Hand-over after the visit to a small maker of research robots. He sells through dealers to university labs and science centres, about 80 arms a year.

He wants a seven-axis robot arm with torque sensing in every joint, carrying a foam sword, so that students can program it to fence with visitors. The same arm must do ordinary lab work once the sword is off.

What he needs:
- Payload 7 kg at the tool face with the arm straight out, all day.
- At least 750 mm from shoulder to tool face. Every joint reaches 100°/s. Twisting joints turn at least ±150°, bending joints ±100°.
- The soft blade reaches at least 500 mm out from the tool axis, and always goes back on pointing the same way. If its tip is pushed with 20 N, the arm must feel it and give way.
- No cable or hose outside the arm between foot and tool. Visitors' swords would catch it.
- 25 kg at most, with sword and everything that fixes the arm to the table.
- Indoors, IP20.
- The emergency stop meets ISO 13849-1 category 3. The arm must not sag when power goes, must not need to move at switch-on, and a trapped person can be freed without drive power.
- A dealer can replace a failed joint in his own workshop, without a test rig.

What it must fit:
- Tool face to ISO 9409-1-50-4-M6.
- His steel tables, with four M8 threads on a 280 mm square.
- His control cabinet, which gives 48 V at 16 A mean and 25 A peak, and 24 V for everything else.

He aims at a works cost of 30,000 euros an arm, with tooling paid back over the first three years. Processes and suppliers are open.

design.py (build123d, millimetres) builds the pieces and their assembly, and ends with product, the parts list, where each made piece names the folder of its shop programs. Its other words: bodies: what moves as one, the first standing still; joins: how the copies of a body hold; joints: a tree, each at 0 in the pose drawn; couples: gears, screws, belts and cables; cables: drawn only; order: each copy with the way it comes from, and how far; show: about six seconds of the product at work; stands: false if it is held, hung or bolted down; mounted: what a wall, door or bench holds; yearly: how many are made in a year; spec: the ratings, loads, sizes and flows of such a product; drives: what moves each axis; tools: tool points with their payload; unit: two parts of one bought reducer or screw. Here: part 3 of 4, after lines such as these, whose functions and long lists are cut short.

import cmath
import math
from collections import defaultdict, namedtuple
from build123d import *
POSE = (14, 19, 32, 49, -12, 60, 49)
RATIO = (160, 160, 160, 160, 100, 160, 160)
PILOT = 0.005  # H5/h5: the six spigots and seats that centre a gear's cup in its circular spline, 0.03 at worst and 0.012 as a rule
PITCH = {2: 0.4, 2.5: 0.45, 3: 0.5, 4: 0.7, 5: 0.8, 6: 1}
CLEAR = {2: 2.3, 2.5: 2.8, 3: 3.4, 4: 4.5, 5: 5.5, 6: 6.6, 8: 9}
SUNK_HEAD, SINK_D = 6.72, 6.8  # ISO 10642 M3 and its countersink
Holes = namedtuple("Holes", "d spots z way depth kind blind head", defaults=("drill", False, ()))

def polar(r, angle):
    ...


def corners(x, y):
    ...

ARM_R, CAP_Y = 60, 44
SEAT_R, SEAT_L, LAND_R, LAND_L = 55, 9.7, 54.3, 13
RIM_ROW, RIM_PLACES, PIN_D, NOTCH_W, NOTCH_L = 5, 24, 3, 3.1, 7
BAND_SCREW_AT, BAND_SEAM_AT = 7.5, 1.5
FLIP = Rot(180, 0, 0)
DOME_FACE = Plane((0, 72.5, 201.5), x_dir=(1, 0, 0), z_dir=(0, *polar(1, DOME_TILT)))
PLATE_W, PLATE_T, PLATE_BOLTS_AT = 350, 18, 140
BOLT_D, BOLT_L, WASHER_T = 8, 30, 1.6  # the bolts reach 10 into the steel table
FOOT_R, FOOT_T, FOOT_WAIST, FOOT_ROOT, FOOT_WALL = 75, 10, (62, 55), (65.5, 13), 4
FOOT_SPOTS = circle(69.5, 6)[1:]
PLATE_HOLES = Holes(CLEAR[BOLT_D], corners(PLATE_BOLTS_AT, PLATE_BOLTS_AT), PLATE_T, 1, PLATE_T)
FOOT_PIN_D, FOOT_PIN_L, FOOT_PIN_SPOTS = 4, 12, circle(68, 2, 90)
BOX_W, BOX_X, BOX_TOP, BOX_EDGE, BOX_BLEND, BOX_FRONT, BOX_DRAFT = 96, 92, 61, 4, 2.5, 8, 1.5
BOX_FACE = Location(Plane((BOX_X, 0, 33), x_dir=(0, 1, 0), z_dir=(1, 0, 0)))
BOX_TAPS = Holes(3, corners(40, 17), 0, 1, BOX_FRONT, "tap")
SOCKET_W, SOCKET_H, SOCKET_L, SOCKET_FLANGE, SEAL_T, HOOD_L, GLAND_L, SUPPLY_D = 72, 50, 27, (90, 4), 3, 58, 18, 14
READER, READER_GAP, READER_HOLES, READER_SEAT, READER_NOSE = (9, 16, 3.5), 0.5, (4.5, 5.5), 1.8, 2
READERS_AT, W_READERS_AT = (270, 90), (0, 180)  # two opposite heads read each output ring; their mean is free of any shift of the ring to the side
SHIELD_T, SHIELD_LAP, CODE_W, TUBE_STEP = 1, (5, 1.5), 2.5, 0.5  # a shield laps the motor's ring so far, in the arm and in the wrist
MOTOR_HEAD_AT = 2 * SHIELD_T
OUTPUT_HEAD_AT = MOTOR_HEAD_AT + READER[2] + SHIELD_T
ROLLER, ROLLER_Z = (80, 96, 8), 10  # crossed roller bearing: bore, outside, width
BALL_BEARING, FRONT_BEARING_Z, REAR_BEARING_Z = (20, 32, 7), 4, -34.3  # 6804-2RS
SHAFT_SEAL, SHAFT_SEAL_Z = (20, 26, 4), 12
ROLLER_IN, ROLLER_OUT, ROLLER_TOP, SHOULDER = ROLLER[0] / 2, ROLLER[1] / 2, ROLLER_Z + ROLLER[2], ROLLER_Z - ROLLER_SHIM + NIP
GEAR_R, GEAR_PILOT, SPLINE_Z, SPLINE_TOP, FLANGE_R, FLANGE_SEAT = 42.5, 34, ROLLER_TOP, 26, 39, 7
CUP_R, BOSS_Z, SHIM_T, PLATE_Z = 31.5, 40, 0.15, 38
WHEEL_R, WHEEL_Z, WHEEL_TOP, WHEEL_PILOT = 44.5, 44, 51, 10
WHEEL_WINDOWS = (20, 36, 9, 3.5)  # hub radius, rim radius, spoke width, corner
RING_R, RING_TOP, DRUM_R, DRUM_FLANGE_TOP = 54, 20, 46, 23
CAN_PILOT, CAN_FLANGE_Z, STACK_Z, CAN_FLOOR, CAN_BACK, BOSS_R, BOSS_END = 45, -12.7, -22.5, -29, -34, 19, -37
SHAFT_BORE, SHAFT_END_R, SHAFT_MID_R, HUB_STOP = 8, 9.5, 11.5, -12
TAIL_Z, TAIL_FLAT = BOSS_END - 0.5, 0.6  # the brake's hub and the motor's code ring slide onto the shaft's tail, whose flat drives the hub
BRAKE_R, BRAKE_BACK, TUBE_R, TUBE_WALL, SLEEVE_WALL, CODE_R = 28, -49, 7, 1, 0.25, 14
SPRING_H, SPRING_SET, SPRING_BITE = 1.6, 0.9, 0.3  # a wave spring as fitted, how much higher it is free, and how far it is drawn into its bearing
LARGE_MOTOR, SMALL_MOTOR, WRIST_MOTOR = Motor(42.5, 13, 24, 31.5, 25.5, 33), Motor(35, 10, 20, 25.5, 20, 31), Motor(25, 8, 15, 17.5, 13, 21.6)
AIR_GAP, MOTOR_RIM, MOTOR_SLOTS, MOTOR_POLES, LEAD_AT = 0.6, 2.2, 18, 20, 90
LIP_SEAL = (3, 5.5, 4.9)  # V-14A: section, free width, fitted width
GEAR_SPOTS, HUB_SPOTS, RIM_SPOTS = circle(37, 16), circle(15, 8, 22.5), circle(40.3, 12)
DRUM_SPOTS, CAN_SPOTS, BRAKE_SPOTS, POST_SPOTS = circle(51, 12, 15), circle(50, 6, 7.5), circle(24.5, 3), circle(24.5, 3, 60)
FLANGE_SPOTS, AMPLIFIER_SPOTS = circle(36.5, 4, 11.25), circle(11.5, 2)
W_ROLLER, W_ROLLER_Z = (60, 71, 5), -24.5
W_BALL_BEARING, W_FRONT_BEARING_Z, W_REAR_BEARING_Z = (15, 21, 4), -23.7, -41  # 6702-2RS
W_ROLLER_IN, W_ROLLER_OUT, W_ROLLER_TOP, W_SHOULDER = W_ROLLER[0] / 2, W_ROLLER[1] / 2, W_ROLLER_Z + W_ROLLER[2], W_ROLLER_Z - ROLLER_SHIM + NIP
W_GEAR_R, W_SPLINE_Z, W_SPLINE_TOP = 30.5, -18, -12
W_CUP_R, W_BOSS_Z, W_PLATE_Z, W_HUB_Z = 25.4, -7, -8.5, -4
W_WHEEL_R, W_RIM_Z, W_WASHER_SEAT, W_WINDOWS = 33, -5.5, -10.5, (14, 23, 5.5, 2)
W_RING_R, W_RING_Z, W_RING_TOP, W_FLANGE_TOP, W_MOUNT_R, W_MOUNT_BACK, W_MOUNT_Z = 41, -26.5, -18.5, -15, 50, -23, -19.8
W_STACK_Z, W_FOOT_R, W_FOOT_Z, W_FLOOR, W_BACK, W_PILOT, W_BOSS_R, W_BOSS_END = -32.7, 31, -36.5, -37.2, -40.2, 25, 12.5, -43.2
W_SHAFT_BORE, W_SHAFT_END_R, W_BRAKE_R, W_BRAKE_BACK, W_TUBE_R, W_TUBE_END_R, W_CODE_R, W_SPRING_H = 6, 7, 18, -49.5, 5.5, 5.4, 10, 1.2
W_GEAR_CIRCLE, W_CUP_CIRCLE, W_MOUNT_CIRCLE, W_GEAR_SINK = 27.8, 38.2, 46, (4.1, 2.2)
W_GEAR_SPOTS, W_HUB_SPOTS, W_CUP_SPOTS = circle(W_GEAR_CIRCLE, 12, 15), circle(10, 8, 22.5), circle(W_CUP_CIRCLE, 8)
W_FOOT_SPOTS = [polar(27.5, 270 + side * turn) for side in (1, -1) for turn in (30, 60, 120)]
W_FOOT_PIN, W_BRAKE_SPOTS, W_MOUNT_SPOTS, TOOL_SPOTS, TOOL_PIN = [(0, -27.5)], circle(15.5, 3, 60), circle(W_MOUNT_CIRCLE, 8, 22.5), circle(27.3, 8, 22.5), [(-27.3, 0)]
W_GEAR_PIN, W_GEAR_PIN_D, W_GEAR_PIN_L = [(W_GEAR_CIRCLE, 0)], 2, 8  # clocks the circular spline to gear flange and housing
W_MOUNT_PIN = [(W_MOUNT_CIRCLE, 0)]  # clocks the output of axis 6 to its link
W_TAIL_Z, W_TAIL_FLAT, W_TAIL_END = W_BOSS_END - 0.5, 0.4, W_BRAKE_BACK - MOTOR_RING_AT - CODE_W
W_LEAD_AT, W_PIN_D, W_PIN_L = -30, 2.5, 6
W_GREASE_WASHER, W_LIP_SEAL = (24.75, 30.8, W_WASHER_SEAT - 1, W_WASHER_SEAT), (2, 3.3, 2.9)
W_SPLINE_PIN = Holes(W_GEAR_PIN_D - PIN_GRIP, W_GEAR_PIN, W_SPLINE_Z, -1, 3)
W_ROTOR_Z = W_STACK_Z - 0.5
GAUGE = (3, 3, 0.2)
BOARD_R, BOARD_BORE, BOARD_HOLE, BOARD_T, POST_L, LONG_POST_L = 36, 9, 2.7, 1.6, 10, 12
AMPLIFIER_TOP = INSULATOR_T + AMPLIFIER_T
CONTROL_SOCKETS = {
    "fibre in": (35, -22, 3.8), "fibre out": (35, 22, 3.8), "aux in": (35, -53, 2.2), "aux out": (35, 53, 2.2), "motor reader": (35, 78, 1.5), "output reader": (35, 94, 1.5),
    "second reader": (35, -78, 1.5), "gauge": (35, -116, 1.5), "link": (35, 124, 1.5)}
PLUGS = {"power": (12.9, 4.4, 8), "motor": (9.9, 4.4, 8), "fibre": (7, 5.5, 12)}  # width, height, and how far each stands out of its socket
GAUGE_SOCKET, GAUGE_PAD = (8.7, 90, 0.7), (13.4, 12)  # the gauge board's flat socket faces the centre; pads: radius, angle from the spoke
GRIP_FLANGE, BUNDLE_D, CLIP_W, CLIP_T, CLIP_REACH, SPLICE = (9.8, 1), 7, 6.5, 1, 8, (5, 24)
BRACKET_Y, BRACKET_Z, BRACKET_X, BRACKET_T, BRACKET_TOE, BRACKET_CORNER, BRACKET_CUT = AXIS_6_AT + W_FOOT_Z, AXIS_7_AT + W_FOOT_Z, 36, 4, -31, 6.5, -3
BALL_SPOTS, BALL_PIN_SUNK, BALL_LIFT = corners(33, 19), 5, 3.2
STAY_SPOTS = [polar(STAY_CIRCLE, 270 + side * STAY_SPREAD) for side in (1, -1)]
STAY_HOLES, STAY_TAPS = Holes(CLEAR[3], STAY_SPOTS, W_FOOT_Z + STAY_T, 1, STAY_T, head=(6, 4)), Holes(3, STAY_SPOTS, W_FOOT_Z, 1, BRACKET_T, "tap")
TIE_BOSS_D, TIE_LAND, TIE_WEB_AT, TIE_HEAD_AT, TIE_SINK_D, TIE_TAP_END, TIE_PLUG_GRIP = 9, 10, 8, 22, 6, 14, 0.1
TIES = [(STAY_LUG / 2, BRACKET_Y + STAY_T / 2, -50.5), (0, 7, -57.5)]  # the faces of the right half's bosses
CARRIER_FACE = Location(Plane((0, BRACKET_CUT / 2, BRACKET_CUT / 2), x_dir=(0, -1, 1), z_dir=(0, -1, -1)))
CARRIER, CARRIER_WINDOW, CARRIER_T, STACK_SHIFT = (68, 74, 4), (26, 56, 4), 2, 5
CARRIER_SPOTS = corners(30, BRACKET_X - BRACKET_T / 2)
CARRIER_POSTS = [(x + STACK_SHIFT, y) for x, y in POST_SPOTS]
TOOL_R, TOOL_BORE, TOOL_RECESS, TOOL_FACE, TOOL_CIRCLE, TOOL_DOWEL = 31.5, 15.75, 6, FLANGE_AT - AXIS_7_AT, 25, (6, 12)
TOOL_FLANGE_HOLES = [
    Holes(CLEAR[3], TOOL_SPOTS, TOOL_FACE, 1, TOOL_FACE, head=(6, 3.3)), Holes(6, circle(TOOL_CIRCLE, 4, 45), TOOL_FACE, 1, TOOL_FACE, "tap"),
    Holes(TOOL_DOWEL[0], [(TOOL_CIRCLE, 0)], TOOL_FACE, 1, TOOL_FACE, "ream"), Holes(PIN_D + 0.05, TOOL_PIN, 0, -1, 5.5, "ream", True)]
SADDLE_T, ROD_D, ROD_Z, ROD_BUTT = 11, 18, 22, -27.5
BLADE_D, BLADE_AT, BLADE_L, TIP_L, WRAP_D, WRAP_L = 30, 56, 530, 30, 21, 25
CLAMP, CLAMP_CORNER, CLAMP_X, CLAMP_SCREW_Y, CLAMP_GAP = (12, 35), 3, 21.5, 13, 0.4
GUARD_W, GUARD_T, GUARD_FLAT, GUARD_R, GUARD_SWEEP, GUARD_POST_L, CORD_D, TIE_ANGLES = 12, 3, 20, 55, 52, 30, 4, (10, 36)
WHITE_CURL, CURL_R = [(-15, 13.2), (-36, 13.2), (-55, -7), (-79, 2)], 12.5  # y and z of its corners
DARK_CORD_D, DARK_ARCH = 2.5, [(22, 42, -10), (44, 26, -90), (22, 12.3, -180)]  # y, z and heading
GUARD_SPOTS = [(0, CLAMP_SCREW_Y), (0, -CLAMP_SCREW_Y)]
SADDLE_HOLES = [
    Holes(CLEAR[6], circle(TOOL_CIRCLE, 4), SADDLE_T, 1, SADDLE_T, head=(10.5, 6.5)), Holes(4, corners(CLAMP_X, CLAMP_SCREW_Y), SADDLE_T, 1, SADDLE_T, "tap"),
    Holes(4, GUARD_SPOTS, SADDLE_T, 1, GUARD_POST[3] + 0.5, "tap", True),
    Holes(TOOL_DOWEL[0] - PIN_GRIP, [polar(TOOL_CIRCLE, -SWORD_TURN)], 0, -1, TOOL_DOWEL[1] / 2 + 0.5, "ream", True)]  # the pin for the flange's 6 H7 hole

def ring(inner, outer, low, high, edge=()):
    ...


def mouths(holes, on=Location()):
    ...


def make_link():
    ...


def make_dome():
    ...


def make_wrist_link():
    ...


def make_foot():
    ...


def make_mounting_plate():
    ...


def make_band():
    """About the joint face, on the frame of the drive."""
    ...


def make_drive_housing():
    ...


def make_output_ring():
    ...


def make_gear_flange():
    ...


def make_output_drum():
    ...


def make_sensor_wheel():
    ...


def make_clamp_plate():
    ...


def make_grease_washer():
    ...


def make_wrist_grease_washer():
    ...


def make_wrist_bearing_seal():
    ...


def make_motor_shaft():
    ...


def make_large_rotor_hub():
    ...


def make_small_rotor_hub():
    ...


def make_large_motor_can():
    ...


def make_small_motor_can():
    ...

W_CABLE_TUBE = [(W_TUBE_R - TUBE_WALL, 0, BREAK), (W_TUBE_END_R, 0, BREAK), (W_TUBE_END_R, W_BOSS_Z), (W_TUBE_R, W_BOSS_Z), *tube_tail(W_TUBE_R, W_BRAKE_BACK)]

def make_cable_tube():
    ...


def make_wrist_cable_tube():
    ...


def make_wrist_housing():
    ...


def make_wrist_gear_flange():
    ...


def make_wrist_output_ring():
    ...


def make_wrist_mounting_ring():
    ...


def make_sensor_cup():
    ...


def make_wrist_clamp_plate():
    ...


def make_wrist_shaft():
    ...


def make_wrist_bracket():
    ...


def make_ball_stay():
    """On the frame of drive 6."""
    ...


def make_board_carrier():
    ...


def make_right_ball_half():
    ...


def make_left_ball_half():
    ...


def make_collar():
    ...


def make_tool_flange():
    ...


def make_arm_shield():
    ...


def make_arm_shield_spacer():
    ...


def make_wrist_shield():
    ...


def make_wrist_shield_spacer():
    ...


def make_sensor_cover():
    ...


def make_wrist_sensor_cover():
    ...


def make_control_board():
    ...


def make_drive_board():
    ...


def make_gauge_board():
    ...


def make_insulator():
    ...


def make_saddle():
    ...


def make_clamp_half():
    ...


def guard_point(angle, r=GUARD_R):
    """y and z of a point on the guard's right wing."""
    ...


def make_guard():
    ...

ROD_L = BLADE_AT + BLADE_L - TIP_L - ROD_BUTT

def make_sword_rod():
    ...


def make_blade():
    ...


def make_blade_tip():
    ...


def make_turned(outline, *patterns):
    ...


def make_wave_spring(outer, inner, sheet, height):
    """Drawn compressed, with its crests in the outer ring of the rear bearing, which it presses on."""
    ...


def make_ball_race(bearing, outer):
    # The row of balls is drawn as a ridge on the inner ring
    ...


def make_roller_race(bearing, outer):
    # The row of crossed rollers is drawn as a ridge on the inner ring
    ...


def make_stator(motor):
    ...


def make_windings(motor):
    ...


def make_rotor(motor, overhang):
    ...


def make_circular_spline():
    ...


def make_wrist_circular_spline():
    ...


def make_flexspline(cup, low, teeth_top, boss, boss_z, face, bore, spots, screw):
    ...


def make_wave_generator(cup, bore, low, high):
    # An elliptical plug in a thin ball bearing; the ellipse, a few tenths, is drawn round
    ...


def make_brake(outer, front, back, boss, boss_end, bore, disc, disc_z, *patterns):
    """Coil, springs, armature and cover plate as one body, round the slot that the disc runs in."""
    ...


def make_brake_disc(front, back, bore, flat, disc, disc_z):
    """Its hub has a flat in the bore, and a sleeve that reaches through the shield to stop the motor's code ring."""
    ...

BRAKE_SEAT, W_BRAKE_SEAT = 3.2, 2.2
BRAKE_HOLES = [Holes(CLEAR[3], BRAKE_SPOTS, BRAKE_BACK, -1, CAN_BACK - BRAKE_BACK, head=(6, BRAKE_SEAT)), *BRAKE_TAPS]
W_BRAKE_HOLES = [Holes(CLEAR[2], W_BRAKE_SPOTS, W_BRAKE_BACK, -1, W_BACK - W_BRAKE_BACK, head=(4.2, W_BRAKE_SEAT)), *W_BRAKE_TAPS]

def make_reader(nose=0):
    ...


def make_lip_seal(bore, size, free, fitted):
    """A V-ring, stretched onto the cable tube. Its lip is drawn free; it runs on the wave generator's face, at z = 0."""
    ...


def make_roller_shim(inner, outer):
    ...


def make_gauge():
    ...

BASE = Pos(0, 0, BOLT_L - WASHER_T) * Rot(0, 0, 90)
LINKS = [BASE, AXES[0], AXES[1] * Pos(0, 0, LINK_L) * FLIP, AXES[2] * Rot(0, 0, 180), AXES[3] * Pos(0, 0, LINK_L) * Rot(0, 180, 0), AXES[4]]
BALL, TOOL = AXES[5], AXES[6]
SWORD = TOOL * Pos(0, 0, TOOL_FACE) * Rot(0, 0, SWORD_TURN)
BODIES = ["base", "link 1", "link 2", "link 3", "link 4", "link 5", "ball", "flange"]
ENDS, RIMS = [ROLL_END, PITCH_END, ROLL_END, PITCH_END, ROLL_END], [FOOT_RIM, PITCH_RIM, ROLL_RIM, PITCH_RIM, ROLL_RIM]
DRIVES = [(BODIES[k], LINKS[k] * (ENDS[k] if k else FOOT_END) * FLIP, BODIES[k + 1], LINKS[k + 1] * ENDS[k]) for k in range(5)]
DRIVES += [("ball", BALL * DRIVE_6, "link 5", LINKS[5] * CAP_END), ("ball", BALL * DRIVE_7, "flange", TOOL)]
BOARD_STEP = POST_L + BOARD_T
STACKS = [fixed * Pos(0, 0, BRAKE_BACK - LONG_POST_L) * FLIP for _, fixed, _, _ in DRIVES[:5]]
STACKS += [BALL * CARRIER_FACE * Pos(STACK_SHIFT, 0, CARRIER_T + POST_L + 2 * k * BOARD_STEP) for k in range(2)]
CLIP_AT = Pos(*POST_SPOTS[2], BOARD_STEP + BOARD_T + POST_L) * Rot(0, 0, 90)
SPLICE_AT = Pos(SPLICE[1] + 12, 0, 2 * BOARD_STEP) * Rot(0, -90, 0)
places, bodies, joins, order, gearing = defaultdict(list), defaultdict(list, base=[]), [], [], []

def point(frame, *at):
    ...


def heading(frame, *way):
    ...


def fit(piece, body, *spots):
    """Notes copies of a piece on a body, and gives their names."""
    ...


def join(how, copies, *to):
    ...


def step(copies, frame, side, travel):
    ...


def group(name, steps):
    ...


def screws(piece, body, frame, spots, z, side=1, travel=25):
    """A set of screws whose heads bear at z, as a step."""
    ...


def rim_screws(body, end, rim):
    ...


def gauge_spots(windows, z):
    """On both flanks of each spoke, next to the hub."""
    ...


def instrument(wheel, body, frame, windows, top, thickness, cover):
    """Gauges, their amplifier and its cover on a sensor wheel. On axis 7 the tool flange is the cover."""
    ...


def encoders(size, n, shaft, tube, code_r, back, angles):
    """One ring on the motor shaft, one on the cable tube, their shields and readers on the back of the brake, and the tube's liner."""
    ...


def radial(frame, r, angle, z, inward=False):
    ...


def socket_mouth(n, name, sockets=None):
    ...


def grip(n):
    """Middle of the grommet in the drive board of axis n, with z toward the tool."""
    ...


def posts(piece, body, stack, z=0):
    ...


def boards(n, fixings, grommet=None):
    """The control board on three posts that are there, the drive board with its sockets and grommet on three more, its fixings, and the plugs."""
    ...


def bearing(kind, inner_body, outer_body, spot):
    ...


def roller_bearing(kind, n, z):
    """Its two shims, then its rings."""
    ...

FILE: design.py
# The two splines of a gear are meshed first, while the cup is still round. The wave generator goes in after them, turning, and the cup's screws are tightened
# when a dial on the cable tube shows under 0.02 of run-out. The brake, which locks the shaft, comes last.
# The wave generator is pressed on while the shaft's tail stands on the anvil; the brake's hub only slides on. So no press works through a bearing's balls.
# A cartridge is clocked to both its links by dowels, so the zero that the test stand takes from those dowels holds in any arm
def arm_drive(n, size):
    """Builds the drive of axis n as a cartridge."""
    stator, fixed, output, moving = DRIVES[n - 1]
    rotor, gear, stack, at = f"rotor {n}", f"Gear {RATIO[n - 1]}", STACKS[n - 1], lambda z: fixed * Pos(0, 0, z)
    wheel, flexspline = fit("Sensor wheel", output, moving), fit(f"{gear} flexspline", output, moving)
    tube = join("glue", fit("Cable tube", output, moving), wheel)
    sensor = group(f"sensor {n}", [
        {"put": wheel}, step(tube, fixed, -1, 15), *instrument(wheel, output, moving, WHEEL_WINDOWS, WHEEL_TOP, WHEEL_TOP - WHEEL_Z, "Sensor cover"),
        step(fit("Friction shim", output, moving), fixed, -1, 110), step(flexspline, fixed, -1, 110), step(fit("Clamp plate", output, moving), fixed, -1, 110),
        screws("Screw M4x12", output, moving, HUB_SPOTS, PLATE_Z, -1, 40),
        step(join("press", fit("Lip seal", output, moving * Pos(0, 0, SPLINE_TOP)), tube), fixed, -1, 95)])
    flange = fit("Gear flange", stator, fixed)
    sealed_flange = group(f"flange {n}", [{"put": flange}, step(join("press", fit("Shaft seal", stator, at(SHAFT_SEAL_Z)), flange), fixed, -1, 15)])
    shaft = fit("Motor shaft", rotor, fixed)
    hub, generator = (join("press", fit(piece, rotor, fixed), shaft) for piece in (f"{size} rotor hub", f"{gear} wave generator"))
    front, rear = (bearing("Motor bearing", rotor, stator, at(z)) for z in (FRONT_BEARING_Z, REAR_BEARING_Z))
    join("glue", front[1], flange)
    gearing.append(generator + flexspline)
    spindle = group(f"spindle {n}", [
        {"put": shaft}, step(hub, fixed, 1, 60), step(join("glue", fit(f"{size} rotor", rotor, at(STACK_Z)), hub), fixed, 1, 60),
        step(join("press", front[0], shaft) + front[1], fixed, 1, 25), step(join("press", rear[0], shaft) + rear[1], fixed, -1, 30),
        step(sealed_flange, fixed, 1, 25), step(generator, fixed, 1, 15)])
    can = fit(f"{size} motor can", stator, fixed)
    motor = group(f"motor {n}", [
        {"put": can}, step(fit("Wave spring", stator, at(REAR_BEARING_Z - SPRING_H)), fixed, 1, 35),
        step(join("glue", fit(f"{size} stator", stator, at(STACK_Z)), can) + fit(f"{size} windings", stator, at(STACK_Z)), fixed, 1, 25)])
    housing, output_ring, drum = fit("Drive housing", stator, fixed), fit("Output ring", output, moving), fit("Output drum", output, moving)
    lined_drum = group(f"drum {n}", [{"put": drum}, step(join("glue", fit("Grease washer", output, moving), drum), fixed, -1, 30)])
    pins, top = [(housing, stator, fixed * FLIP), (output_ring, output, moving)], BOARD_STEP + BOARD_T
    return group(f"drive {n}", [
        {"put": housing}, step(output_ring, fixed, 1, 25), *roller_bearing("Output bearing", n, ROLLER_Z),
        step(fit(f"{gear} circular spline", stator, fixed), fixed, 1, 15), screws("Screw M3x14", stator, fixed, GEAR_SPOTS, SPLINE_TOP),
        step(lined_drum, fixed, 1, 20), screws("Screw M3x8", output, moving, DRUM_SPOTS, DRUM_FLANGE_TOP), step(sensor, fixed, 1, 110),
        step(spindle, fixed, -1, 90), screws("Screw M2.5x8", stator, fixed, FLANGE_SPOTS, FRONT_BEARING_Z, -1), step(motor, fixed, -1, 55),
        screws("Screw M3x8", stator, fixed, CAN_SPOTS, CAN_FLANGE_Z, -1), screws("Screw M4x12", output, moving, RIM_SPOTS, WHEEL_TOP),
        step(fit("Brake", stator, fixed) + join("glue", fit("Brake disc", rotor, fixed), shaft), fixed, -1, 25),
        screws("Screw M3x16", stator, fixed, BRAKE_SPOTS, BRAKE_BACK + BRAKE_SEAT, -1),
        *encoders("Arm", n, shaft, tube, CODE_R, BRAKE_BACK, READERS_AT), screws("Long post", stator, stack, POST_SPOTS, -LONG_POST_L),
        *boards(n, [screws("Screw M2.5x8", stator, stack, POST_SPOTS[:2], top), screws("Board post", stator, stack, POST_SPOTS[2:], top)],
                "Forearm cable grip" if n == 5 else "Arm cable grip"),
        step(fit("Fibre splice", stator, stack * SPLICE_AT), stack, 1, 15),
        step(fit("Cable clip", stator, stack * CLIP_AT), stack, 1, 10), screws("Screw M2.5x8", stator, stack * CLIP_AT, [(0, 0)], 2 * CLIP_T),
        *(step(join("press", fit("Dowel 3x8", body, spot := end * Pos(SEAT_R - 5.5, 0, RIM_ROW) * Rot(0, 90, 0)), part), spot, 1, 10) for part, body, end in pins)])


def wrist_drive(n, ring_piece, cover=None):
    """Builds the drive of axis n as a cartridge; gives it and its sensor cup. The spindle goes into the open sensor cup, where its gear flange is seen
    onto the circular spline's dowel; the housing then finds the same dowel."""
    stator, fixed, output, moving = DRIVES[n - 1]
    rotor, at = f"rotor {n}", lambda z: fixed * Pos(0, 0, z)
    cup, flexspline, spline = fit("Sensor cup", output, moving), fit("Wrist gear flexspline", output, moving), fit("Wrist gear circular spline", stator, fixed)
    tube = join("press", fit("Wrist cable tube", output, moving), cup)
    dowel = join("press", fit("Dowel 2x8", stator, fixed * Pos(*W_GEAR_PIN[0], W_SPLINE_Z + W_SPLINE_PIN.depth - W_GEAR_PIN_L)), spline)
    sensor = group(f"sensor {n}", [
        {"put": cup}, step(join("glue", fit("Wrist grease washer", output, moving), cup), fixed, -1, 20),
        step(fit("Wrist friction shim", output, moving), fixed, -1, 20), step(flexspline, fixed, -1, 20), step(fit("Wrist clamp plate", output, moving), fixed, -1, 20),
        step(tube, fixed, -1, 25), screws("Screw M2.5x8", output, moving, W_HUB_SPOTS, W_PLATE_Z, -1), *instrument(cup, output, moving, W_WINDOWS, 0, -W_HUB_Z, cover),
        step(join("press", fit("Wrist lip seal", output, moving * Pos(0, 0, W_SPLINE_TOP)), tube), fixed, -1, 55)])
    pinned_spline = group(f"spline {n}", [{"put": spline}, step(dowel, fixed, -1, 10)])
    shaft, flange = fit("Wrist shaft", rotor, fixed), fit("Wrist gear flange", stator, fixed)
    front, rear = (bearing("Wrist motor bearing", rotor, stator, at(z)) for z in (W_FRONT_BEARING_Z, W_REAR_BEARING_Z))
    join("glue", front[1], flange)
    generator = join("press", fit("Wrist gear wave generator", rotor, fixed), shaft)
    gearing.append(generator + flexspline)
    spindle = group(f"spindle {n}", [
        {"put": shaft}, step(join("glue", fit("Wrist rotor", rotor, at(W_STACK_Z)), shaft), fixed, 1, 25),
        step(join("press", front[0], shaft) + front[1], fixed, 1, 15), step(join("press", rear[0], shaft) + rear[1], fixed, -1, 20),
        step(flange, fixed, 1, 15), step(generator, fixed, 1, 10)])
    housing, output_ring = fit("Wrist housing", stator, fixed), fit(ring_piece, output, moving)
    motor = group(f"motor {n}", [
        {"put": housing}, step(join("press", fit("Dowel 2.5x6", stator, fixed * Pos(*W_FOOT_PIN[0], W_FOOT_Z - W_PIN_L / 2)), housing), fixed, -1, 10),
        step(fit("Wrist wave spring", stator, at(W_REAR_BEARING_Z - W_SPRING_H)), fixed, 1, 25),
        step(join("glue", fit("Wrist stator", stator, at(W_STACK_Z)), housing) + fit("Wrist windings", stator, at(W_STACK_Z)), fixed, 1, 20),
        step(output_ring, fixed, 1, 20), *roller_bearing("Wrist output bearing", n, W_ROLLER_Z)])
    return group(f"drive {n}", [
        {"put": sensor}, step(pinned_spline, fixed, -1, 55), step(spindle, fixed, -1, 55), step(motor, fixed, -1, 45),
        screws("Screw M2x20", stator, fixed, W_GEAR_SPOTS, W_FOOT_Z + W_GEAR_SINK[1], -1, 40),
        screws("Screw M2x8", output, moving, W_CUP_SPOTS, W_FLANGE_TOP), step(join("glue", fit("Wrist bearing seal", output, moving), output_ring), fixed, -1, 40),
        step(fit("Wrist brake", stator, fixed) + join("glue", fit("Wrist brake disc", rotor, fixed), shaft), fixed, -1, 25),
        screws("Screw M2x10", stator, fixed, W_BRAKE_SPOTS, W_BRAKE_BACK + W_BRAKE_SEAT, -1),
        *encoders("Wrist", n, shaft, tube, W_CODE_R, W_BRAKE_BACK, W_READERS_AT)]), cup


def build_arm():
    """The harness has no slack to pay out. Each stretch is plugged and clipped at drive 1, 3 or 5 before that cartridge goes in. Its free end is threaded on, and is finished
    at drive 2 or 4 through the windows under the domes, at the foot's socket through the box, and in the open ball. Gives the wrist link."""
    cartridges = [arm_drive(n, "Large" if n < 3 else "Small") for n in range(1, 6)]
    floor = BASE * Pos(0, 0, -PLATE_T)
    plate, castings = fit("Mounting plate", "base", floor), [fit("Foot", "base", BASE)]
    dowels = join("press", fit("Dowel 4x12", "base", *(BASE * Pos(*spot, -FOOT_PIN_L / 2) for spot in FOOT_PIN_SPOTS)), plate)
    order.extend([
        {"put": plate}, step(dowels, BASE, 1, 15), screws("Table washer", "base", floor, PLATE_HOLES.spots, PLATE_T),
        screws("Table bolt", "base", floor, PLATE_HOLES.spots, PLATE_T + WASHER_T, 1, 40), step(castings[0], BASE, 1, 20),
        screws("Screw M5x16", "base", BASE, FOOT_SPOTS, FOOT_T / 2, 1, 40)])
    for k, (stator, fixed, output, moving) in enumerate(DRIVES[:5]):
        castings.append(fit("Link" if k < 4 else "Wrist link", output, LINKS[k + 1]))
        order.extend([step(cartridges[k], fixed, 1, 120), *rim_screws(stator, fixed * FLIP, RIMS[k]), step(castings[-1], fixed, 1, 65), *rim_screws(output, moving, RIMS[k])])
    order.extend([
        step(socket := fit("Base socket", "base", BASE * BOX_FACE), BASE * BOX_FACE, 1, 20), screws("Screw M3x10", "base", BASE * BOX_FACE, BOX_TAPS.spots, SOCKET_FLANGE[1], 1, 35),
        step(join("glue", fit("Socket seal", "base", BASE * BOX_FACE), socket), BASE * BOX_FACE, 1, 10)])
    for k, (stator, fixed, output, moving) in enumerate(DRIVES[:5]):
        seat = fixed * Rot(0, 0, -RIMS[k].band_turn)
        tape = join("glue", fit("Band tape", stator, seat), castings[k])
        spot = seat * FLIP * Rot(0, 0, BAND_SCREW_AT) * Pos(ARM_R, 0, RIM_ROW) * Rot(0, 90, 0)
        # The band is sprung open, slipped on from the side and pressed down round the tape
        order.extend([{"put": tape, "in_place": "wound"}, {"put": join("glue", fit("Band", stator, seat), tape), "in_place": "wound"},
                      step(fit("Band screw", stator, spot), spot, 1, 10)])
    for k in range(1, 5):
        order.append(step(join("snap", fit("Dome", BODIES[k], LINKS[k]), castings[k]), LINKS[k] * DOME_FACE.location, 1, 50))
    # The plug's spring latches and their release buttons are one body with its hood
    order.append(step(join("snap", fit("Base plug", "base", BASE * BOX_FACE), socket), BASE * BOX_FACE, 1, 20))
    return castings[-1]


def build_wrist(link):
    (six, _), (seven, cup) = wrist_drive(6, "Wrist mounting ring", "Wrist sensor cover"), wrist_drive(7, "Wrist output ring")
    (_, fixed_6, _, cap), (_, fixed_7, _, _), face, flank = *DRIVES[5:], BALL * CARRIER_FACE, BALL * Plane.YZ.location
    bracket, tool_flange, lift = fit("Wrist bracket", "ball", BALL), fit("Tool flange", "flange", TOOL), heading(BALL, 0, 0, BALL_LIFT)
    frame = group("bracket", [
        {"put": bracket}, step(join("press", fit("Dowel 3x8", "ball", *(BALL * Pos(*spot, BRACKET_Z - BALL_PIN_SUNK) for spot in BALL_SPOTS)), bracket), BALL, 1, 10),
        step(fit("Ball stay", "ball", fixed_6), fixed_6, 1, 10), screws("Screw M3x8", "ball", fixed_6, STAY_SPOTS, STAY_HOLES.z - STAY_HOLES.head[1])])
    carrier = group("carrier", [{"put": fit("Board carrier", "ball", face)}, screws("Screw M2.5x6", "ball", face, CARRIER_POSTS, 0, -1), posts("First post", "ball", STACKS[5])])
    order.extend([
        step(join("press", fit("Dowel 2.5x6", "link 5", cap * Pos(*W_MOUNT_PIN[0], W_MOUNT_Z - W_PIN_L / 2)), link), cap, -1, 10), step(six, cap, -1, 40),
        screws("Mounting screw", "link 5", cap, W_MOUNT_SPOTS, W_MOUNT_BACK + (SINK_D - SUNK_HEAD) / 2, -1), step(frame, cap, -1, 40),
        screws("Screw M2.5x8", "ball", fixed_6, W_FOOT_SPOTS, W_FOOT_Z - BRACKET_T, -1, 15), step(seven, fixed_7, 1, 55),
        screws("Screw M2.5x8", "ball", fixed_7, W_FOOT_SPOTS, W_FOOT_Z - BRACKET_T, -1, 15), step(carrier, face, 1, 15),
        screws("Screw M2x6", "ball", face, CARRIER_SPOTS, CARRIER_T), *boards(6, [posts("Board post", "ball", STACKS[6])]),
        *boards(7, [screws("Screw M2.5x8", "ball", STACKS[6], POST_SPOTS, BOARD_STEP + BOARD_T)], "Wrist cable grip"),
        {"put": fit("Right ball half", "ball", BALL), "path": [lift, heading(BALL, 10, 0, 0), heading(BALL, 32, -20, 15), heading(BALL, 0, -110, 0)]},
        {"put": (left := fit("Left ball half", "ball", BALL)), "path": [lift, heading(BALL, -60, 0, 0)]},
        screws("Screw M3x35", "ball", flank, [tie[1:] for tie in TIES], -TIE_HEAD_AT, -1, 60),
        step(join("press", fit("Upper screw plug", "ball", BALL) + fit("Lower screw plug", "ball", BALL), left), flank, -1, 30),
        step(join("press", fit("Dowel 3x8", "flange", TOOL * Pos(*TOOL_PIN[0], -3)), cup), TOOL, 1, 10),
        step(group("tool flange", [{"put": tool_flange}, step(join("glue", fit("Collar", "flange", TOOL), tool_flange), TOOL, 1, 25)]), TOOL, 1, 20),
        screws("Screw M3x12", "flange", TOOL, TOOL_SPOTS, TOOL_FACE - TOOL_FLANGE_HOLES[0].head[1])])


GUARD = SWORD * Pos(0, 0, SADDLE_T + GUARD_POST_L)


def on_guard(angle, side):
    return GUARD * Pos(0, side * guard_point(angle)[0], guard_point(angle)[1]) * Rot(-side * angle, 0, 0)


def build_sword():
    along = lambda x: SWORD * Pos(x, 0, ROD_Z) * Rot(0, 90, 0)
    rod = fit("Sword rod", "flange", along(ROD_BUTT))
    blade = join("glue", fit("Blade", "flange", along(BLADE_AT)), rod)
    sword = group("sword", [
        {"put": rod}, step(blade, along(0), 1, BLADE_L), step(join("glue", fit("Blade tip", "flange", along(ROD_BUTT + ROD_L)), blade), along(0), 1, 2 * TIP_L),
        {"put": join("glue", fit("Blade tape", "flange", along(BLADE_AT)), blade), "in_place": "wound"},
        {"put": join("glue", fit("Tape wrap", "flange", along(BLADE_AT - WRAP_L)), rod), "in_place": "wound"}])
    lower = fit("Clamp half", "flange", *(SWORD * Pos(x, 0, SADDLE_T) for x in (CLAMP_X, -CLAMP_X)))
    upper = fit("Clamp half", "flange", *(SWORD * Pos(x, 0, 2 * ROD_Z - SADDLE_T) * FLIP for x in (CLAMP_X, -CLAMP_X)))
    guard = fit("Guard", "flange", GUARD)
    ties = fit("Cable tie", "flange", *(on_guard(angle, side) for angle in TIE_ANGLES for side in (1, -1)))
    saddle = fit("Saddle", "flange", SWORD)
    dowel = join("press", fit("Dowel 6x12", "flange", TOOL * Pos(TOOL_CIRCLE, 0, TOOL_FACE - TOOL_DOWEL[1] / 2)), saddle)
    order.extend([
        step(group("saddle", [{"put": saddle}, step(dowel, SWORD, -1, 15)]), SWORD, 1, 15),
        screws("Screw M6x12", "flange", SWORD, SADDLE_HOLES[0].spots, SADDLE_T - SADDLE_HOLES[0].head[1]),
        screws("Guard post", "flange", SWORD, GUARD_SPOTS, SADDLE_T), step(lower, SWORD, 1, 35), step(sword, SWORD, 1, 40), step(upper, SWORD, 1, 25),
        screws("Screw M4x30", "flange", SWORD, corners(CLAMP_X, CLAMP_SCREW_Y), 2 * ROD_Z - SADDLE_T, 1, 35), step(guard, SWORD, 1, 30),
        screws("Screw M4x8", "flange", GUARD, GUARD_SPOTS, GUARD_T), {"put": join("tie", ties, guard), "in_place": "tied"}])


# Cables. A port is a frame whose z is the way that a cable runs there, from the foot toward the tool. The fibres are multicore plastic ones,
# which bear tight bends, and a motor's three wires run in a glass-silicone sleeve. The flat leads of link and readers are drawn at their thickness,
# and the small plugs, which stand 3 out of their sockets, as straight cable
# Four power cores, the aux cable and both fibres lie loose side by side. Each is a torsion line with a slippery skin, specified for 900 degrees a metre and bends of 7.5 diameters.
# The grommet in one drive board and the clip on the next hold them, with no loop between that could hang or chafe: only the lined tube, its bell mouth and wide bends.
# That is 295 for each of axes 1 to 4, so 580 degrees a metre at most; axes 5 and 6 share 415, so 700. The thickest line's skin is sheared 1.4%, and 3.1% if all the twist
# stayed in the tube, which is what a 10 mm torsion cable has at its rated 360 degrees a metre. The bends are 13 diameters or more, and 8 under link 5's cap.
# The lines are threaded with bare crimp contacts, which then click into their plugs, and the fibres' plugs clip on; at each drive every line can be parted
HARNESS = {"power": (2, "red rubber"), "aux": (2.7, "grey rubber"), "fibre": (1.5, "orange plastic"), "return": (1.5, "orange plastic")}
LEADS = {"motor": (3.2, "black rubber"), "brake": (1.6, "blue rubber"), "motor reader": (1.1, "grey rubber"), "output reader": (1.1, "grey rubber"),
         "second reader": (1.1, "grey rubber"), "link": (1, "white plastic"), "gauge": (0.75, "yellow rubber"), "foil": (0.5, "red rubber")}
WRIST_D, WRIST_LANES = {"power": 1.35, "aux": 2.2, "motor": 2.4}, 0.85  # past axis 5 these are thinner, and the lanes lie closer
LANES = {"power": (0, 1.3), "aux": (0, -2.2), "fibre": (-2.3, -1.3), "return": (2.3, -1.3), "gauge": (0, 4.4)}  # side by side in the bundle
CORES = {"power": [(-1, -1), (-1, 1), (1, 1), (1, -1)], "gauge": [(-0.45, 0), (0.45, 0)]}  # in their lane
PINS = {"power": [(-4.5, 0), (-1.5, 0), (1.5, 0), (4.5, 0)], "gauge": [(-1, 0), (1, 0)]}  # in their plug
BRAKE_LEAD_AT, AUX_PITCH, JUMPER_D, STRAIGHT_STEP = (-80, 180), 1.25, 0.8, 25
SUPPLY_WAY = [(0, 0), (0, 40), (-44, 300), (-44, 340)]  # drop and distance from the gland, down to the table
BEND, CORES_BEND = 3.3, 4.8  # radius of the bends of a lead that lies still, and of cores side by side, in diameters
BUNDLE_BENDS = {"foot": 40, "up": 55, "down": 40, "forearm": 40, "ball": 32}  # radius of the bundle's bends in each stretch
CAP_BEND, CAP_ENTRY = 20, (1.1, 0, 9)  # the forearm's last bend, under link 5's cap, and where it ends in the tube of axis 6
# Each route: how far the cable runs straight from its first port, its corners, and how far it runs straight into its last port
ROUTES = {
    "foot": (9, 10), "up": (149, 32), "down": (218, 20), "forearm": (143, (0, 58, 113), 30), "ball": (0, (0, -7, 0), 0),
    "arm aux in": (5, (-4, -15, 22), (-4, -33, 22), 32), "arm aux out": (19, (25, 34, 23), 11), "arm brake": (17, 9), "arm fibre in": (15, (-3, -28, 28), 18),
    "arm fibre out": (25, (16, 23, 19), 7), "arm gauge": (10, (-20, -29, 17), 6), "arm link": (8, 6), "arm motor": (10, (-25, -34, -3), 20),
    "arm motor reader": (4, 22), "arm output reader": (15, 23), "arm power in": (12, (-2, -32, 32), (46, -38, 2), 18),
    "arm power out": (33, (38, 30, -1), (25, 41, 2), (11, 32, 22), 14), "arm return in": (14, (8, -27, 28), (46, -12, 31), 4), "arm return out": (4, 4),
    "arm second reader": (8, 29),
    "axis 6 aux in": (5, (0, -57, -36), (33, -55, -21), 16), "axis 6 brake": (29, (-36, -21, 5), 11), "axis 6 fibre in": (7, (6, -68, -13), (13, -58, 17), 10),
    "axis 6 gauge": (21, (15, 1, -2), 7), "axis 6 motor": (5, (-22, 2, -8), (36, -5, -12), 18), "axis 6 motor reader": (5, (-26, -2, -5), 15),
    "axis 6 output reader": (4, (-26, 2, -9), 14), "axis 6 power in": (10, (24, -62, -17), (26, -66, -10), 12), "axis 6 return in": (7, (-6, -72, -9), 16),
    "axis 6 second reader": (4, (27, -5, -4), (32, -7, -2), 14),
    "axis 7 aux in": (19, (-6, -56, 14), 18), "axis 7 brake": (6, (-27, -31, 25), 10), "axis 7 fibre in": (8, 8), "axis 7 gauge": (8, (32, 1, -19), 3),
    "axis 7 motor": (6, (25, -7, 0), (38, -11, -6), 10), "axis 7 motor reader": (9, (-6, -20, -22), 46), "axis 7 output reader": (22, (-35, -2, -17), 8),
    "axis 7 power in": (15, (-20, -43, 38), (17, -39, 36), (17, -60, 22), 7), "axis 7 second reader": (12, (-1, -18, -4), (37, -26, -8), 8)}
Leg = namedtuple("Leg", "route body frame radius first last last_bend", defaults=(0,))


def diameter(name, thin):
    return WRIST_D[name] if thin and name in WRIST_D else {**HARNESS, **LEADS}[name][0]


def lane_spot(name, thin, core=(0, 0)):
    return tuple((v + w) * (WRIST_LANES if thin else 1) for v, w in zip(LANES[name], core))


def socket_port(n, name, arriving=False):
    """At the back of a plug; the return fibre has its splice in place of sockets."""
    kind = name.removesuffix(" in").removesuffix(" out")
    if kind == "return":
        return STACKS[n - 1] * SPLICE_AT * Pos(0, 0, 0 if arriving else SPLICE[1]) if n < 6 else socket_port(7, "fibre out", True)
    port = socket_mouth(n, name) * Pos(0, 0, PLUGS[kind][2] if kind in PLUGS else 0)
    return port * FLIP if arriving else port


def clip_port(n):
    """Where the bundle is held as it arrives at axis n."""
    return STACKS[n - 1] * CLIP_AT * Pos(CLIP_REACH, 0, BUNDLE_D / 2 + CLIP_T) * Rot(-90, 0, 180) if n < 6 else grip(7)


def lead_ports(n):
    """Both ends of each lead that stays on the motor's side of drive n."""
    fixed, wrist = DRIVES[n - 1][1], n > 5
    motor = (LARGE_MOTOR, SMALL_MOTOR, WRIST_MOTOR)[(n > 2) + wrist]
    angle, stack, brake_r, back, code_r, (first, second) = (
        (W_LEAD_AT, W_STACK_Z, W_BRAKE_R, W_BRAKE_BACK, W_CODE_R, W_READERS_AT) if wrist else (LEAD_AT, STACK_Z, BRAKE_R, BRAKE_BACK, CODE_R, READERS_AT))
    ports = {"motor": fixed * Pos(*polar(motor.lead_r, angle), stack - (motor.length - motor.stack) / 2) * FLIP, "brake": radial(fixed, brake_r, BRAKE_LEAD_AT[wrist], back + 2)}
    for name, turn, depth in (("motor reader", first, MOTOR_HEAD_AT), ("output reader", first, OUTPUT_HEAD_AT), ("second reader", second, OUTPUT_HEAD_AT)):
        ports[name] = radial(fixed, code_r + READER_GAP + READER[0], turn, back - depth - READER[2] / 2)
    lane = (fixed * Pos(0, 0, W_CABLE_TUBE[-1][1]) if wrist else grip(n)) * Pos(*lane_spot("gauge", n > 4))
    return {**{name: (port, socket_port(n, name, True)) for name, port in ports.items()},
            "link": (socket_mouth(n, "link", CONTROL_SOCKETS), socket_port(n, "link", True)), "gauge": (socket_port(n, "gauge"), lane)}


def legs():
    """Every routed stretch of cable, by axis and name."""
    table = {}
    for n, (stator, fixed, output, moving) in enumerate(DRIVES, 1):
        place, frame = ("arm", STACKS[n - 1]) if n < 6 else (f"axis {n}", BALL)
        ports = lead_ports(n)
        for name in HARNESS:
            if n < 7:
                ports[f"{name} in"] = (clip_port(n) * Pos(*lane_spot(name, n > 5)), socket_port(n, f"{name} in", True))
            if n < 6:
                ports[f"{name} out"] = (socket_port(n, f"{name} out"), grip(n) * Pos(*lane_spot(name, n > 4)))
            if n == 7 and name != "return":
                ports[f"{name} in"] = (socket_port(6, f"{name} out"), socket_port(7, f"{name} in", True))
        for name, (first, last) in ports.items():
            kind = name.removesuffix(" in").removesuffix(" out")
            table[n, name] = Leg("arm link" if name == "link" else f"{place} {name}", stator, frame, (CORES_BEND if kind in CORES else BEND) * diameter(kind, n > 5), first, last)
        if n < 6:
            first = grip(n - 1) if n > 1 else BASE * BOX_FACE * Pos(0, 0, -BOX_FRONT) * FLIP
            stretch = "foot" if n == 1 else "down" if n % 2 else "up"
            table[n, "bundle"] = Leg(stretch, stator, LINKS[n - 1], BUNDLE_BENDS[stretch], first, clip_port(n))
    cap = DRIVES[5][3] * Rot(0, 180, 0) * Pos(*CAP_ENTRY)
    table[6, "bundle"] = Leg("forearm", "link 5", LINKS[5], BUNDLE_BENDS["forearm"], grip(5), cap, CAP_BEND)
    table[7, "bundle"] = Leg("ball", "ball", BALL, BUNDLE_BENDS["ball"], cap, grip(7))
    return table


def strides(before, after):
    """From one place of a way to the next; a long straight has several, so that strands can wind round it."""
    count = math.ceil((after[0] - before[0]).length / STRAIGHT_STEP) if before[1].dot(after[1]) > 0.9999 else 1
    return [(before[0] + (after[0] - before[0]) * k / count, after[1]) for k in range(1, count + 1)]


def bent(points, radius, last_bend=0):
    """Places and directions along straight runs that arcs join."""
    way = [(points[0], (points[1] - points[0]).normalized())]
    for before, corner, after, r in zip(points, points[1:], points[2:], [radius] * (len(points) - 3) + [last_bend or radius]):
        into, out = (corner - before).normalized(), (after - corner).normalized()
        angle = math.radians(into.get_angle(out))
        if angle > 0.01:
            start, inward, count = corner - into * r * math.tan(angle / 2), (out - into * into.dot(out)).normalized(), math.ceil(angle / 0.8)
            for turn in (angle * k / count for k in range(count + 1)):
                way.append((start + (into * math.sin(turn) + inward * (1 - math.cos(turn))) * r, into * math.cos(turn) + inward * math.sin(turn)))
    apart = [spot for before, spot in zip(way, way[1:]) if min((spot[0] - other).length for other in (before[0], points[-1])) > radius / 8]
    way = [way[0], *apart, (points[-1], (points[-1] - points[-2]).normalized())]
    return [way[0], *(spot for before, after in zip(way, way[1:]) for spot in strides(before, after))]


def run(leg, route=None):
    """A leg's way from port to port; its corners are given in its frame."""
    out, *turns, into = route or ROUTES[leg.route]
    points = [*[leg.first * Pos(0, 0, out)] * bool(out), *(leg.frame * Pos(*corner) for corner in turns), *[leg.last * Pos(0, 0, -into)] * bool(into)]
    return bent([spot.position for spot in (leg.first, *points, leg.last)], leg.radius, leg.last_bend)


def through(body, way):
    return [[body, [round(v, 3) for v in at], [round(v, 4) for v in direction]] for at, direction in way]


def lay(leg, start=(0, 0), end=None, way=None):
    """A strand beside a leg's way, from a place in its first port to one in its last; shift and turn between the two are spread evenly along it."""
    way = way or run(leg)
    across, lengths = [Plane(leg.first).x_dir], [0]
    for (before, old), (at, new) in zip(way, way[1:]):
        across.append(across[-1] - (old + new) * across[-1].dot(new) / (1 + old.dot(new)))
        lengths.append(lengths[-1] + (at - before).length)
    last, strand = Plane(leg.last), []
    turn = -math.atan2(across[-1].dot(last.y_dir), across[-1].dot(last.x_dir))

    def beside(length):
        share = length / lengths[-1]
        return (complex(*start) * (1 - share) + complex(*(end or start)) * share) * cmath.exp(1j * turn * share)

    for (at, direction), x_dir, length in zip(way, across, lengths):
        aside, drift = (x_dir * v.real + direction.cross(x_dir) * v.imag for v in (beside(length), beside(length + 0.5) - beside(length - 0.5)))
        strand.append((at + aside, (direction + drift).normalized()))
    return through(leg.body, strand)


def cores(name, thin):
    """Each core of a cable: its place in the plug, in its lane, and in the bundle."""
    return [(pin, tuple(v * (WRIST_LANES if thin else 1) for v in core), lane_spot(name, thin, core)) for pin, core in zip(PINS.get(name, [(0, 0)]), CORES.get(name, [(0, 0)]))]


def harness():
    table, cables = legs(), []

    def cable(d, finish, first, *more):
        cables.append({"d": round(d, 2), "finish": finish, "through": first + [spot for part in more for spot in part[1:]]})

    for name, (_, colour) in HARNESS.items():
        for n in range(1, 7 if name == "return" else 8):
            for pin, core, lane in cores(name, n > 5):
                finish = "black rubber" if pin[0] < 0 else colour
                if n == 7:
                    cable(diameter(name, True), finish, lay(table[n, f"{name} in"], pin))
                    continue
                parts = [lay(table[n - 1, f"{name} out"], pin, core)] if n > 1 else []
                parts += [lay(table[k, "bundle"], lane) for k in ((6, 7) if n == 6 else (n,))]
                cable(diameter(name, n > 5), finish, *parts, lay(table[n, f"{name} in"], core, pin))
    end = socket_port(7, "aux out")  # the end plug, whose two wires feed the stop loops from the 24 V
    for pin, y in ((6, -0.4), (8, 0.4)):
        link = bent([(end * Pos(AUX_PITCH * (k - 4.5), y, z)).position for k, z in ((1, 0), (1, 9), (pin, 9), (pin, 0))], BEND * JUMPER_D)
        cable(JUMPER_D, "yellow rubber", through("ball", link))
    for n, (stator, fixed, output, moving) in enumerate(DRIVES, 1):
        windows, top, thickness = (WHEEL_WINDOWS, WHEEL_TOP, WHEEL_TOP - WHEEL_Z) if n < 6 else (W_WINDOWS, 0, -W_HUB_Z)
        for name in ("motor", "brake", "motor reader", "output reader", "second reader", "link"):
            cable(diameter(name, n > 5), LEADS[name][1], lay(table[n, name]))
        # Supply and signals of the gauge board, as two twisted pairs that lie loose beside the bundle
        (d, finish), lane, face = LEADS["gauge"], lane_spot("gauge", n > 4), top + AMPLIFIER_TOP
        tube = Leg(None, stator, fixed, 0, table[n, "gauge"].last * Pos(0, -lane[1]), moving * Pos(0, 0, top - 3))
        straight = bent([tube.first.position, tube.last.position], 0)
        tail = Leg(None, output, moving, BEND * d, tube.last * Pos(*lane), radial(moving, *GAUGE_SOCKET[:2], face + GAUGE_SOCKET[2], True) * FLIP)
        for pin, core, lane in cores("gauge", n > 4):
            cable(d, finish, lay(table[n, "gauge"], pin, core), lay(tube, lane, way=straight), lay(tail, core, pin, run(tail, (face + GAUGE_SOCKET[2] - top + 3, 0))))
        d, finish = LEADS["foil"]
        for k, spot in enumerate(gauge_spots(windows, top - thickness / 2)):
            side = -1 if k % 2 else 1
            pad = moving * Pos(*polar(GAUGE_PAD[0], 45 + 90 * (k // 2) + side * GAUGE_PAD[1]), face + d / 2)
            wire = Leg(None, output, moving, BEND * d, moving * spot * Pos(0, 0, GAUGE[2] + d / 2) * Rot(90 * side, 0, 0), pad)
            cable(d, finish, lay(wire, way=run(wire, (face - top + (thickness + d) / 2, 0))))
    gland = BASE * BOX_FACE * Pos(0, 0, SOCKET_L + HOOD_L)
    cable(SUPPLY_D, "black rubber", [["base", point(gland, 0, drop, out), heading(gland, 0, 0, 1)] for drop, out in SUPPLY_WAY])
    # The white cord that is tied along the guard and curls back to the saddle, and the dark one that arches under it, carry no current
    edge = (GUARD_W + CORD_D) / 2
    tied = [Plane(spot * Pos(-edge, 0, GUARD_T / 2)) for spot in [on_guard(angle, side) for side in (-1, 1) for angle in (0, GUARD_SWEEP / 2, GUARD_SWEEP)[::side]]]
    curl = bent([*((SWORD * Pos(-edge, y, z)).position for y, z in WHITE_CURL), tied[0].origin], CURL_R)[:-1]
    cable(CORD_D, "white rubber", through("flange", curl + [(spot.origin, spot.y_dir) for spot in tied]))
    cable(DARK_CORD_D, "black rubber", [["flange", point(SWORD, edge, side * y, z), heading(SWORD, 0, *polar(1, side * angle))] for side in (-1, 1) for y, z, angle in DARK_ARCH[::side]])
    return cables


def copies(piece, shape):
    return [place * shape for place in places[piece]]


def made(piece, material, finish, **more):
    return {piece: {"folder": piece.lower().replace(" ", "_"), "material": material, "finish": finish, **more}}


def bought(name, material, finish, grams, **more):
    return {"bought": name, "material": material, "finish": finish, "grams": grams, **more}


def tapped(*patterns):
    return [{"male": False, "d": holes.d, "pitch": PITCH[holes.d], "from": point(mouth, 0, 0, 0), "to": point(mouth, 0, 0, -holes.depth)} for holes in patterns for mouth in mouths(holes)]

def post_threads(d, flats, length, stud_l, depth):
    male = [{"male": True, "d": d, "pitch": PITCH[d], "from": [0, 0, 0], "to": [0, 0, -stud_l]}] if stud_l else []
    return male + tapped(Holes(d, [(0, 0)], length, 1, depth))


def moves(seconds, *angles):
    return {"move": {f"axis {n}": angle - POSE[n - 1] for n, angle in enumerate(angles, 1)}, "seconds": seconds}


ORANGE, SILVER, RED = "#f4500f paint", "#cfd2d4 paint", "#d01825 plastic"
BLACK = "black anodised"
LARGE_MOTOR_NAME = "frameless torque motor 85 x 13, bore 51, 48 V, 1.4 N m rated, 4.5 N m peak"
SMALL_MOTOR_NAME = "frameless torque motor 70 x 10, bore 40, 48 V, 0.75 N m rated, 2.3 N m peak"
WRIST_MOTOR_NAME = "frameless torque motor 50 x 8, short end windings, bore 26, 48 V, 0.25 N m rated, 0.9 N m peak"
GEAR_NAME = "strain wave reducer, short hollow cup set 25, {} to 1, 108 N m mean, {} N m peak"
WRIST_GEAR_NAME = "strain wave reducer, flat hollow cup set 20, 160 to 1, 34 N m mean, 64 N m peak, lightweight: circular spline 61 across, tapped, with a dowel hole"
BRAKE_NAME, WRIST_BRAKE_NAME = "flat spring-applied brake 1.5 N m, 24 V 6 W, bore 19 with a flat", "flat spring-applied brake 0.3 N m, 24 V 4 W, bore 14 with a flat"
SHIM_NAME = "shim ring {} x {}, 0.2 to 0.32 thick in steps of 0.01"
MOTORS = ["Large", "Large", "Small", "Small", "Small", "Wrist", "Wrist"]

build_wrist(build_arm())
build_sword()

if __name__ == "__main__":
    assembly = Compound(children=[
        *copies("Mounting plate", make_mounting_plate()),  # Mounting plate
        *copies("Foot", make_foot()),  # Foot
        *copies("Link", make_link()),  # Link
        *copies("Wrist link", make_wrist_link()),  # Wrist link
        *copies("Dome", make_dome()),  # Dome
        *copies("Band", make_band()),  # Band
        *copies("Drive housing", make_drive_housing()),  # Drive housing
        *copies("Output ring", make_output_ring()),  # Output ring
        *copies("Gear flange", make_gear_flange()),  # Gear flange
        *copies("Output drum", make_output_drum()),  # Output drum
        *copies("Sensor wheel", make_sensor_wheel()),  # Sensor wheel
        *copies("Clamp plate", make_clamp_plate()),  # Clamp plate
        *copies("Motor shaft", make_motor_shaft()),  # Motor shaft
        *copies("Large rotor hub", make_large_rotor_hub()),  # Large rotor hub
        *copies("Small rotor hub", make_small_rotor_hub()),  # Small rotor hub
        *copies("Large motor can", make_large_motor_can()),  # Large motor can
        *copies("Small motor can", make_small_motor_can()),  # Small motor can
        *copies("Cable tube", make_cable_tube()),  # Cable tube
        *copies("Wrist housing", make_wrist_housing()),  # Wrist housing
        *copies("Wrist gear flange", make_wrist_gear_flange()),  # Wrist gear flange
        *copies("Wrist mounting ring", make_wrist_mounting_ring()),  # Wrist mounting ring
        *copies("Wrist output ring", make_wrist_output_ring()),  # Wrist output ring
        *copies("Sensor cup", make_sensor_cup()),  # Sensor cup
        *copies("Wrist bracket", make_wrist_bracket()),  # Wrist bracket
        *copies("Wrist clamp plate", make_wrist_clamp_plate()),  # Wrist clamp plate
        *copies("Wrist shaft", make_wrist_shaft()),  # Wrist shaft
        *copies("Wrist cable tube", make_wrist_cable_tube()),  # Wrist cable tube
        *copies("Board carrier", make_board_carrier()),  # Board carrier
        *copies("Right ball half", make_right_ball_half()),  # Right ball half
        *copies("Left ball half", make_left_ball_half()),  # Left ball half
        *copies("Ball stay", make_ball_stay()),  # Ball stay
        *copies("Collar", make_collar()),  # Collar
        *copies("Tool flange", make_tool_flange()),  # Tool flange
        *copies("Control board", make_control_board()),  # Control board
        *copies("Drive board", make_drive_board()),  # Drive board
        *copies("Gauge board", make_gauge_board()),  # Gauge board
        *copies("Saddle", make_saddle()),  # Saddle
        *copies("Clamp half", make_clamp_half()),  # Clamp half
        *copies("Guard", make_guard()),  # Guard
        *copies("Sword rod", make_sword_rod()),  # Sword rod
        *copies("Blade", make_blade()),  # Blade
        *copies("Blade tip", make_blade_tip()),  # Blade tip
        *copies("Grease washer", make_grease_washer()),  # Grease washer
        *copies("Wrist grease washer", make_wrist_grease_washer()),  # Wrist grease washer
        *copies("Wrist bearing seal", make_wrist_bearing_seal()),  # Wrist bearing seal
        *copies("Insulator", make_insulator()),  # Insulator
        *copies("Arm shield", make_arm_shield()),  # Arm shield
        *copies("Arm shield spacer", make_arm_shield_spacer()),  # Arm shield spacer
        *copies("Wrist shield", make_wrist_shield()),  # Wrist shield
        *copies("Wrist shield spacer", make_wrist_shield_spacer()),  # Wrist shield spacer
        *copies("Sensor cover", make_sensor_cover()),  # Sensor cover
        *copies("Wrist sensor cover", make_wrist_sensor_cover()),  # Wrist sensor cover
        *copies("Large stator", make_stator(LARGE_MOTOR)),  # Large stator
        *copies("Large windings", make_windings(LARGE_MOTOR)),  # Large windings
        *copies("Large rotor", make_rotor(LARGE_MOTOR, 2)),  # Large rotor
        *copies("Small stator", make_stator(SMALL_MOTOR)),  # Small stator
        *copies("Small windings", make_windings(SMALL_MOTOR)),  # Small windings
        *copies("Small rotor", make_rotor(SMALL_MOTOR, 2)),  # Small rotor
        *copies("Wrist stator", make_stator(WRIST_MOTOR)),  # Wrist stator
        *copies("Wrist windings", make_windings(WRIST_MOTOR)),  # Wrist windings
        *copies("Wrist rotor", make_rotor(WRIST_MOTOR, W_STACK_Z - W_ROTOR_Z)),  # Wrist rotor
        *copies("Gear 160 circular spline", make_circular_spline()),  # Gear 160 circular spline
        *copies("Gear 160 flexspline", make_flexspline(CUP_R, SPLINE_Z, SPLINE_TOP, 20, BOSS_Z, WHEEL_Z - SHIM_T, WHEEL_PILOT, HUB_SPOTS, 4)),  # Gear 160 flexspline
        *copies("Gear 160 wave generator", make_wave_generator(CUP_R, SHAFT_END_R, SPLINE_Z + 0.3, SPLINE_TOP)),  # Gear 160 wave generator
        *copies("Gear 100 circular spline", make_circular_spline()),  # Gear 100 circular spline
        *copies("Gear 100 flexspline", make_flexspline(CUP_R, SPLINE_Z, SPLINE_TOP, 20, BOSS_Z, WHEEL_Z - SHIM_T, WHEEL_PILOT, HUB_SPOTS, 4)),  # Gear 100 flexspline
        *copies("Gear 100 wave generator", make_wave_generator(CUP_R, SHAFT_END_R, SPLINE_Z + 0.3, SPLINE_TOP)),  # Gear 100 wave generator
        *copies("Wrist gear circular spline", make_wrist_circular_spline()),  # Wrist gear circular spline
        *copies("Wrist gear flexspline", make_flexspline(W_CUP_R, W_SPLINE_Z, W_SPLINE_TOP, 13.5, W_BOSS_Z, W_HUB_Z - SHIM_T, W_TUBE_END_R + PILOT, W_HUB_SPOTS, 2.5)),  # Wrist gear flexspline
        *copies("Wrist gear wave generator", make_wave_generator(W_CUP_R, W_SHAFT_END_R, W_SPLINE_Z + 0.3, W_SPLINE_TOP)),  # Wrist gear wave generator
        *copies("Friction shim", make_turned(ring(WHEEL_PILOT + 0.5, 20, WHEEL_Z - SHIM_T, WHEEL_Z), Holes(CLEAR[4], HUB_SPOTS, WHEEL_Z, 1, 1))),  # Friction shim
        *copies("Wrist friction shim", make_turned(ring(W_TUBE_R + 0.2, 13.5, W_HUB_Z - SHIM_T, W_HUB_Z), Holes(CLEAR[2.5], W_HUB_SPOTS, W_HUB_Z, 1, 1))),  # Wrist friction shim
        *copies("Output bearing inner ring", make_roller_race(ROLLER, False)),  # Output bearing inner ring
        *copies("Wrist output bearing inner ring", make_roller_race(W_ROLLER, False)),  # Wrist output bearing inner ring
        *copies("Motor bearing inner ring", make_ball_race(BALL_BEARING, False)),  # Motor bearing inner ring
        *copies("Wrist motor bearing inner ring", make_ball_race(W_BALL_BEARING, False)),  # Wrist motor bearing inner ring
        *copies("Output bearing outer ring", make_roller_race(ROLLER, True)),  # Output bearing outer ring
        *copies("Wrist output bearing outer ring", make_roller_race(W_ROLLER, True)),  # Wrist output bearing outer ring
        *copies("Motor bearing outer ring", make_ball_race(BALL_BEARING, True)),  # Motor bearing outer ring
        *copies("Wrist motor bearing outer ring", make_ball_race(W_BALL_BEARING, True)),  # Wrist motor bearing outer ring
        *copies("Output bearing inner shim", make_roller_shim(ROLLER_IN + 0.05, 43)),  # Output bearing inner shim
        *copies("Output bearing outer shim", make_roller_shim(45.5, ROLLER_OUT - 0.05)),  # Output bearing outer shim
        *copies("Wrist output bearing inner shim", make_roller_shim(W_ROLLER_IN + 0.05, 32)),  # Wrist output bearing inner shim
        *copies("Wrist output bearing outer shim", make_roller_shim(33.5, W_ROLLER_OUT - 0.05)),  # Wrist output bearing outer shim
        *copies("Wave spring", make_wave_spring(31.6, 26.4, 0.4, SPRING_H)),  # Wave spring
        *copies("Wrist wave spring", make_wave_spring(20.6, 17.6, 0.25, W_SPRING_H)),  # Wrist wave spring
        *copies("Brake", make_brake(BRAKE_R, CAN_BACK, BRAKE_BACK, BOSS_R, BOSS_END, SHAFT_END_R, 21, -40, *BRAKE_HOLES)),  # Brake
        *copies("Brake disc", make_brake_disc(TAIL_Z, BRAKE_BACK, SHAFT_END_R, TAIL_FLAT, 21, -40)),  # Brake disc
        *copies("Wrist brake", make_brake(W_BRAKE_R, W_BACK, W_BRAKE_BACK, W_BOSS_R, W_BOSS_END, W_SHAFT_END_R, 13.5, -46, *W_BRAKE_HOLES)),  # Wrist brake
        *copies("Wrist brake disc", make_brake_disc(W_TAIL_Z, W_BRAKE_BACK, W_SHAFT_END_R, W_TAIL_FLAT, 13.5, -46)),  # Wrist brake disc
        *copies("Arm motor code ring", make_turned(ring(SHAFT_END_R, CODE_R, 0, CODE_W, (0.2,)))),  # Arm motor code ring
        *copies("Arm output code ring", make_turned(ring(TUBE_R - TUBE_STEP, CODE_R - READER_NOSE, 0, CODE_W, (0.2,)))),  # Arm output code ring
        *copies("Wrist motor code ring", make_turned(ring(W_SHAFT_END_R, W_CODE_R, 0, CODE_W, (0.2,)))),  # Wrist motor code ring
        *copies("Wrist output code ring", make_turned(ring(W_TUBE_R - TUBE_STEP, W_CODE_R - READER_NOSE, 0, CODE_W, (0.2,)))),  # Wrist output code ring
        *copies("Motor reader", make_reader()),  # Motor reader
        *copies("Output reader", make_reader(READER_NOSE)),  # Output reader
        *copies("Reader spacer", make_reader()),  # Reader spacer
        *copies("Strain gauge", make_gauge()),  # Strain gauge
        *copies("Lip seal", make_lip_seal(TUBE_R, *LIP_SEAL)),  # Lip seal
        *copies("Wrist lip seal", make_lip_seal(W_TUBE_R, *W_LIP_SEAL)),  # Wrist lip seal
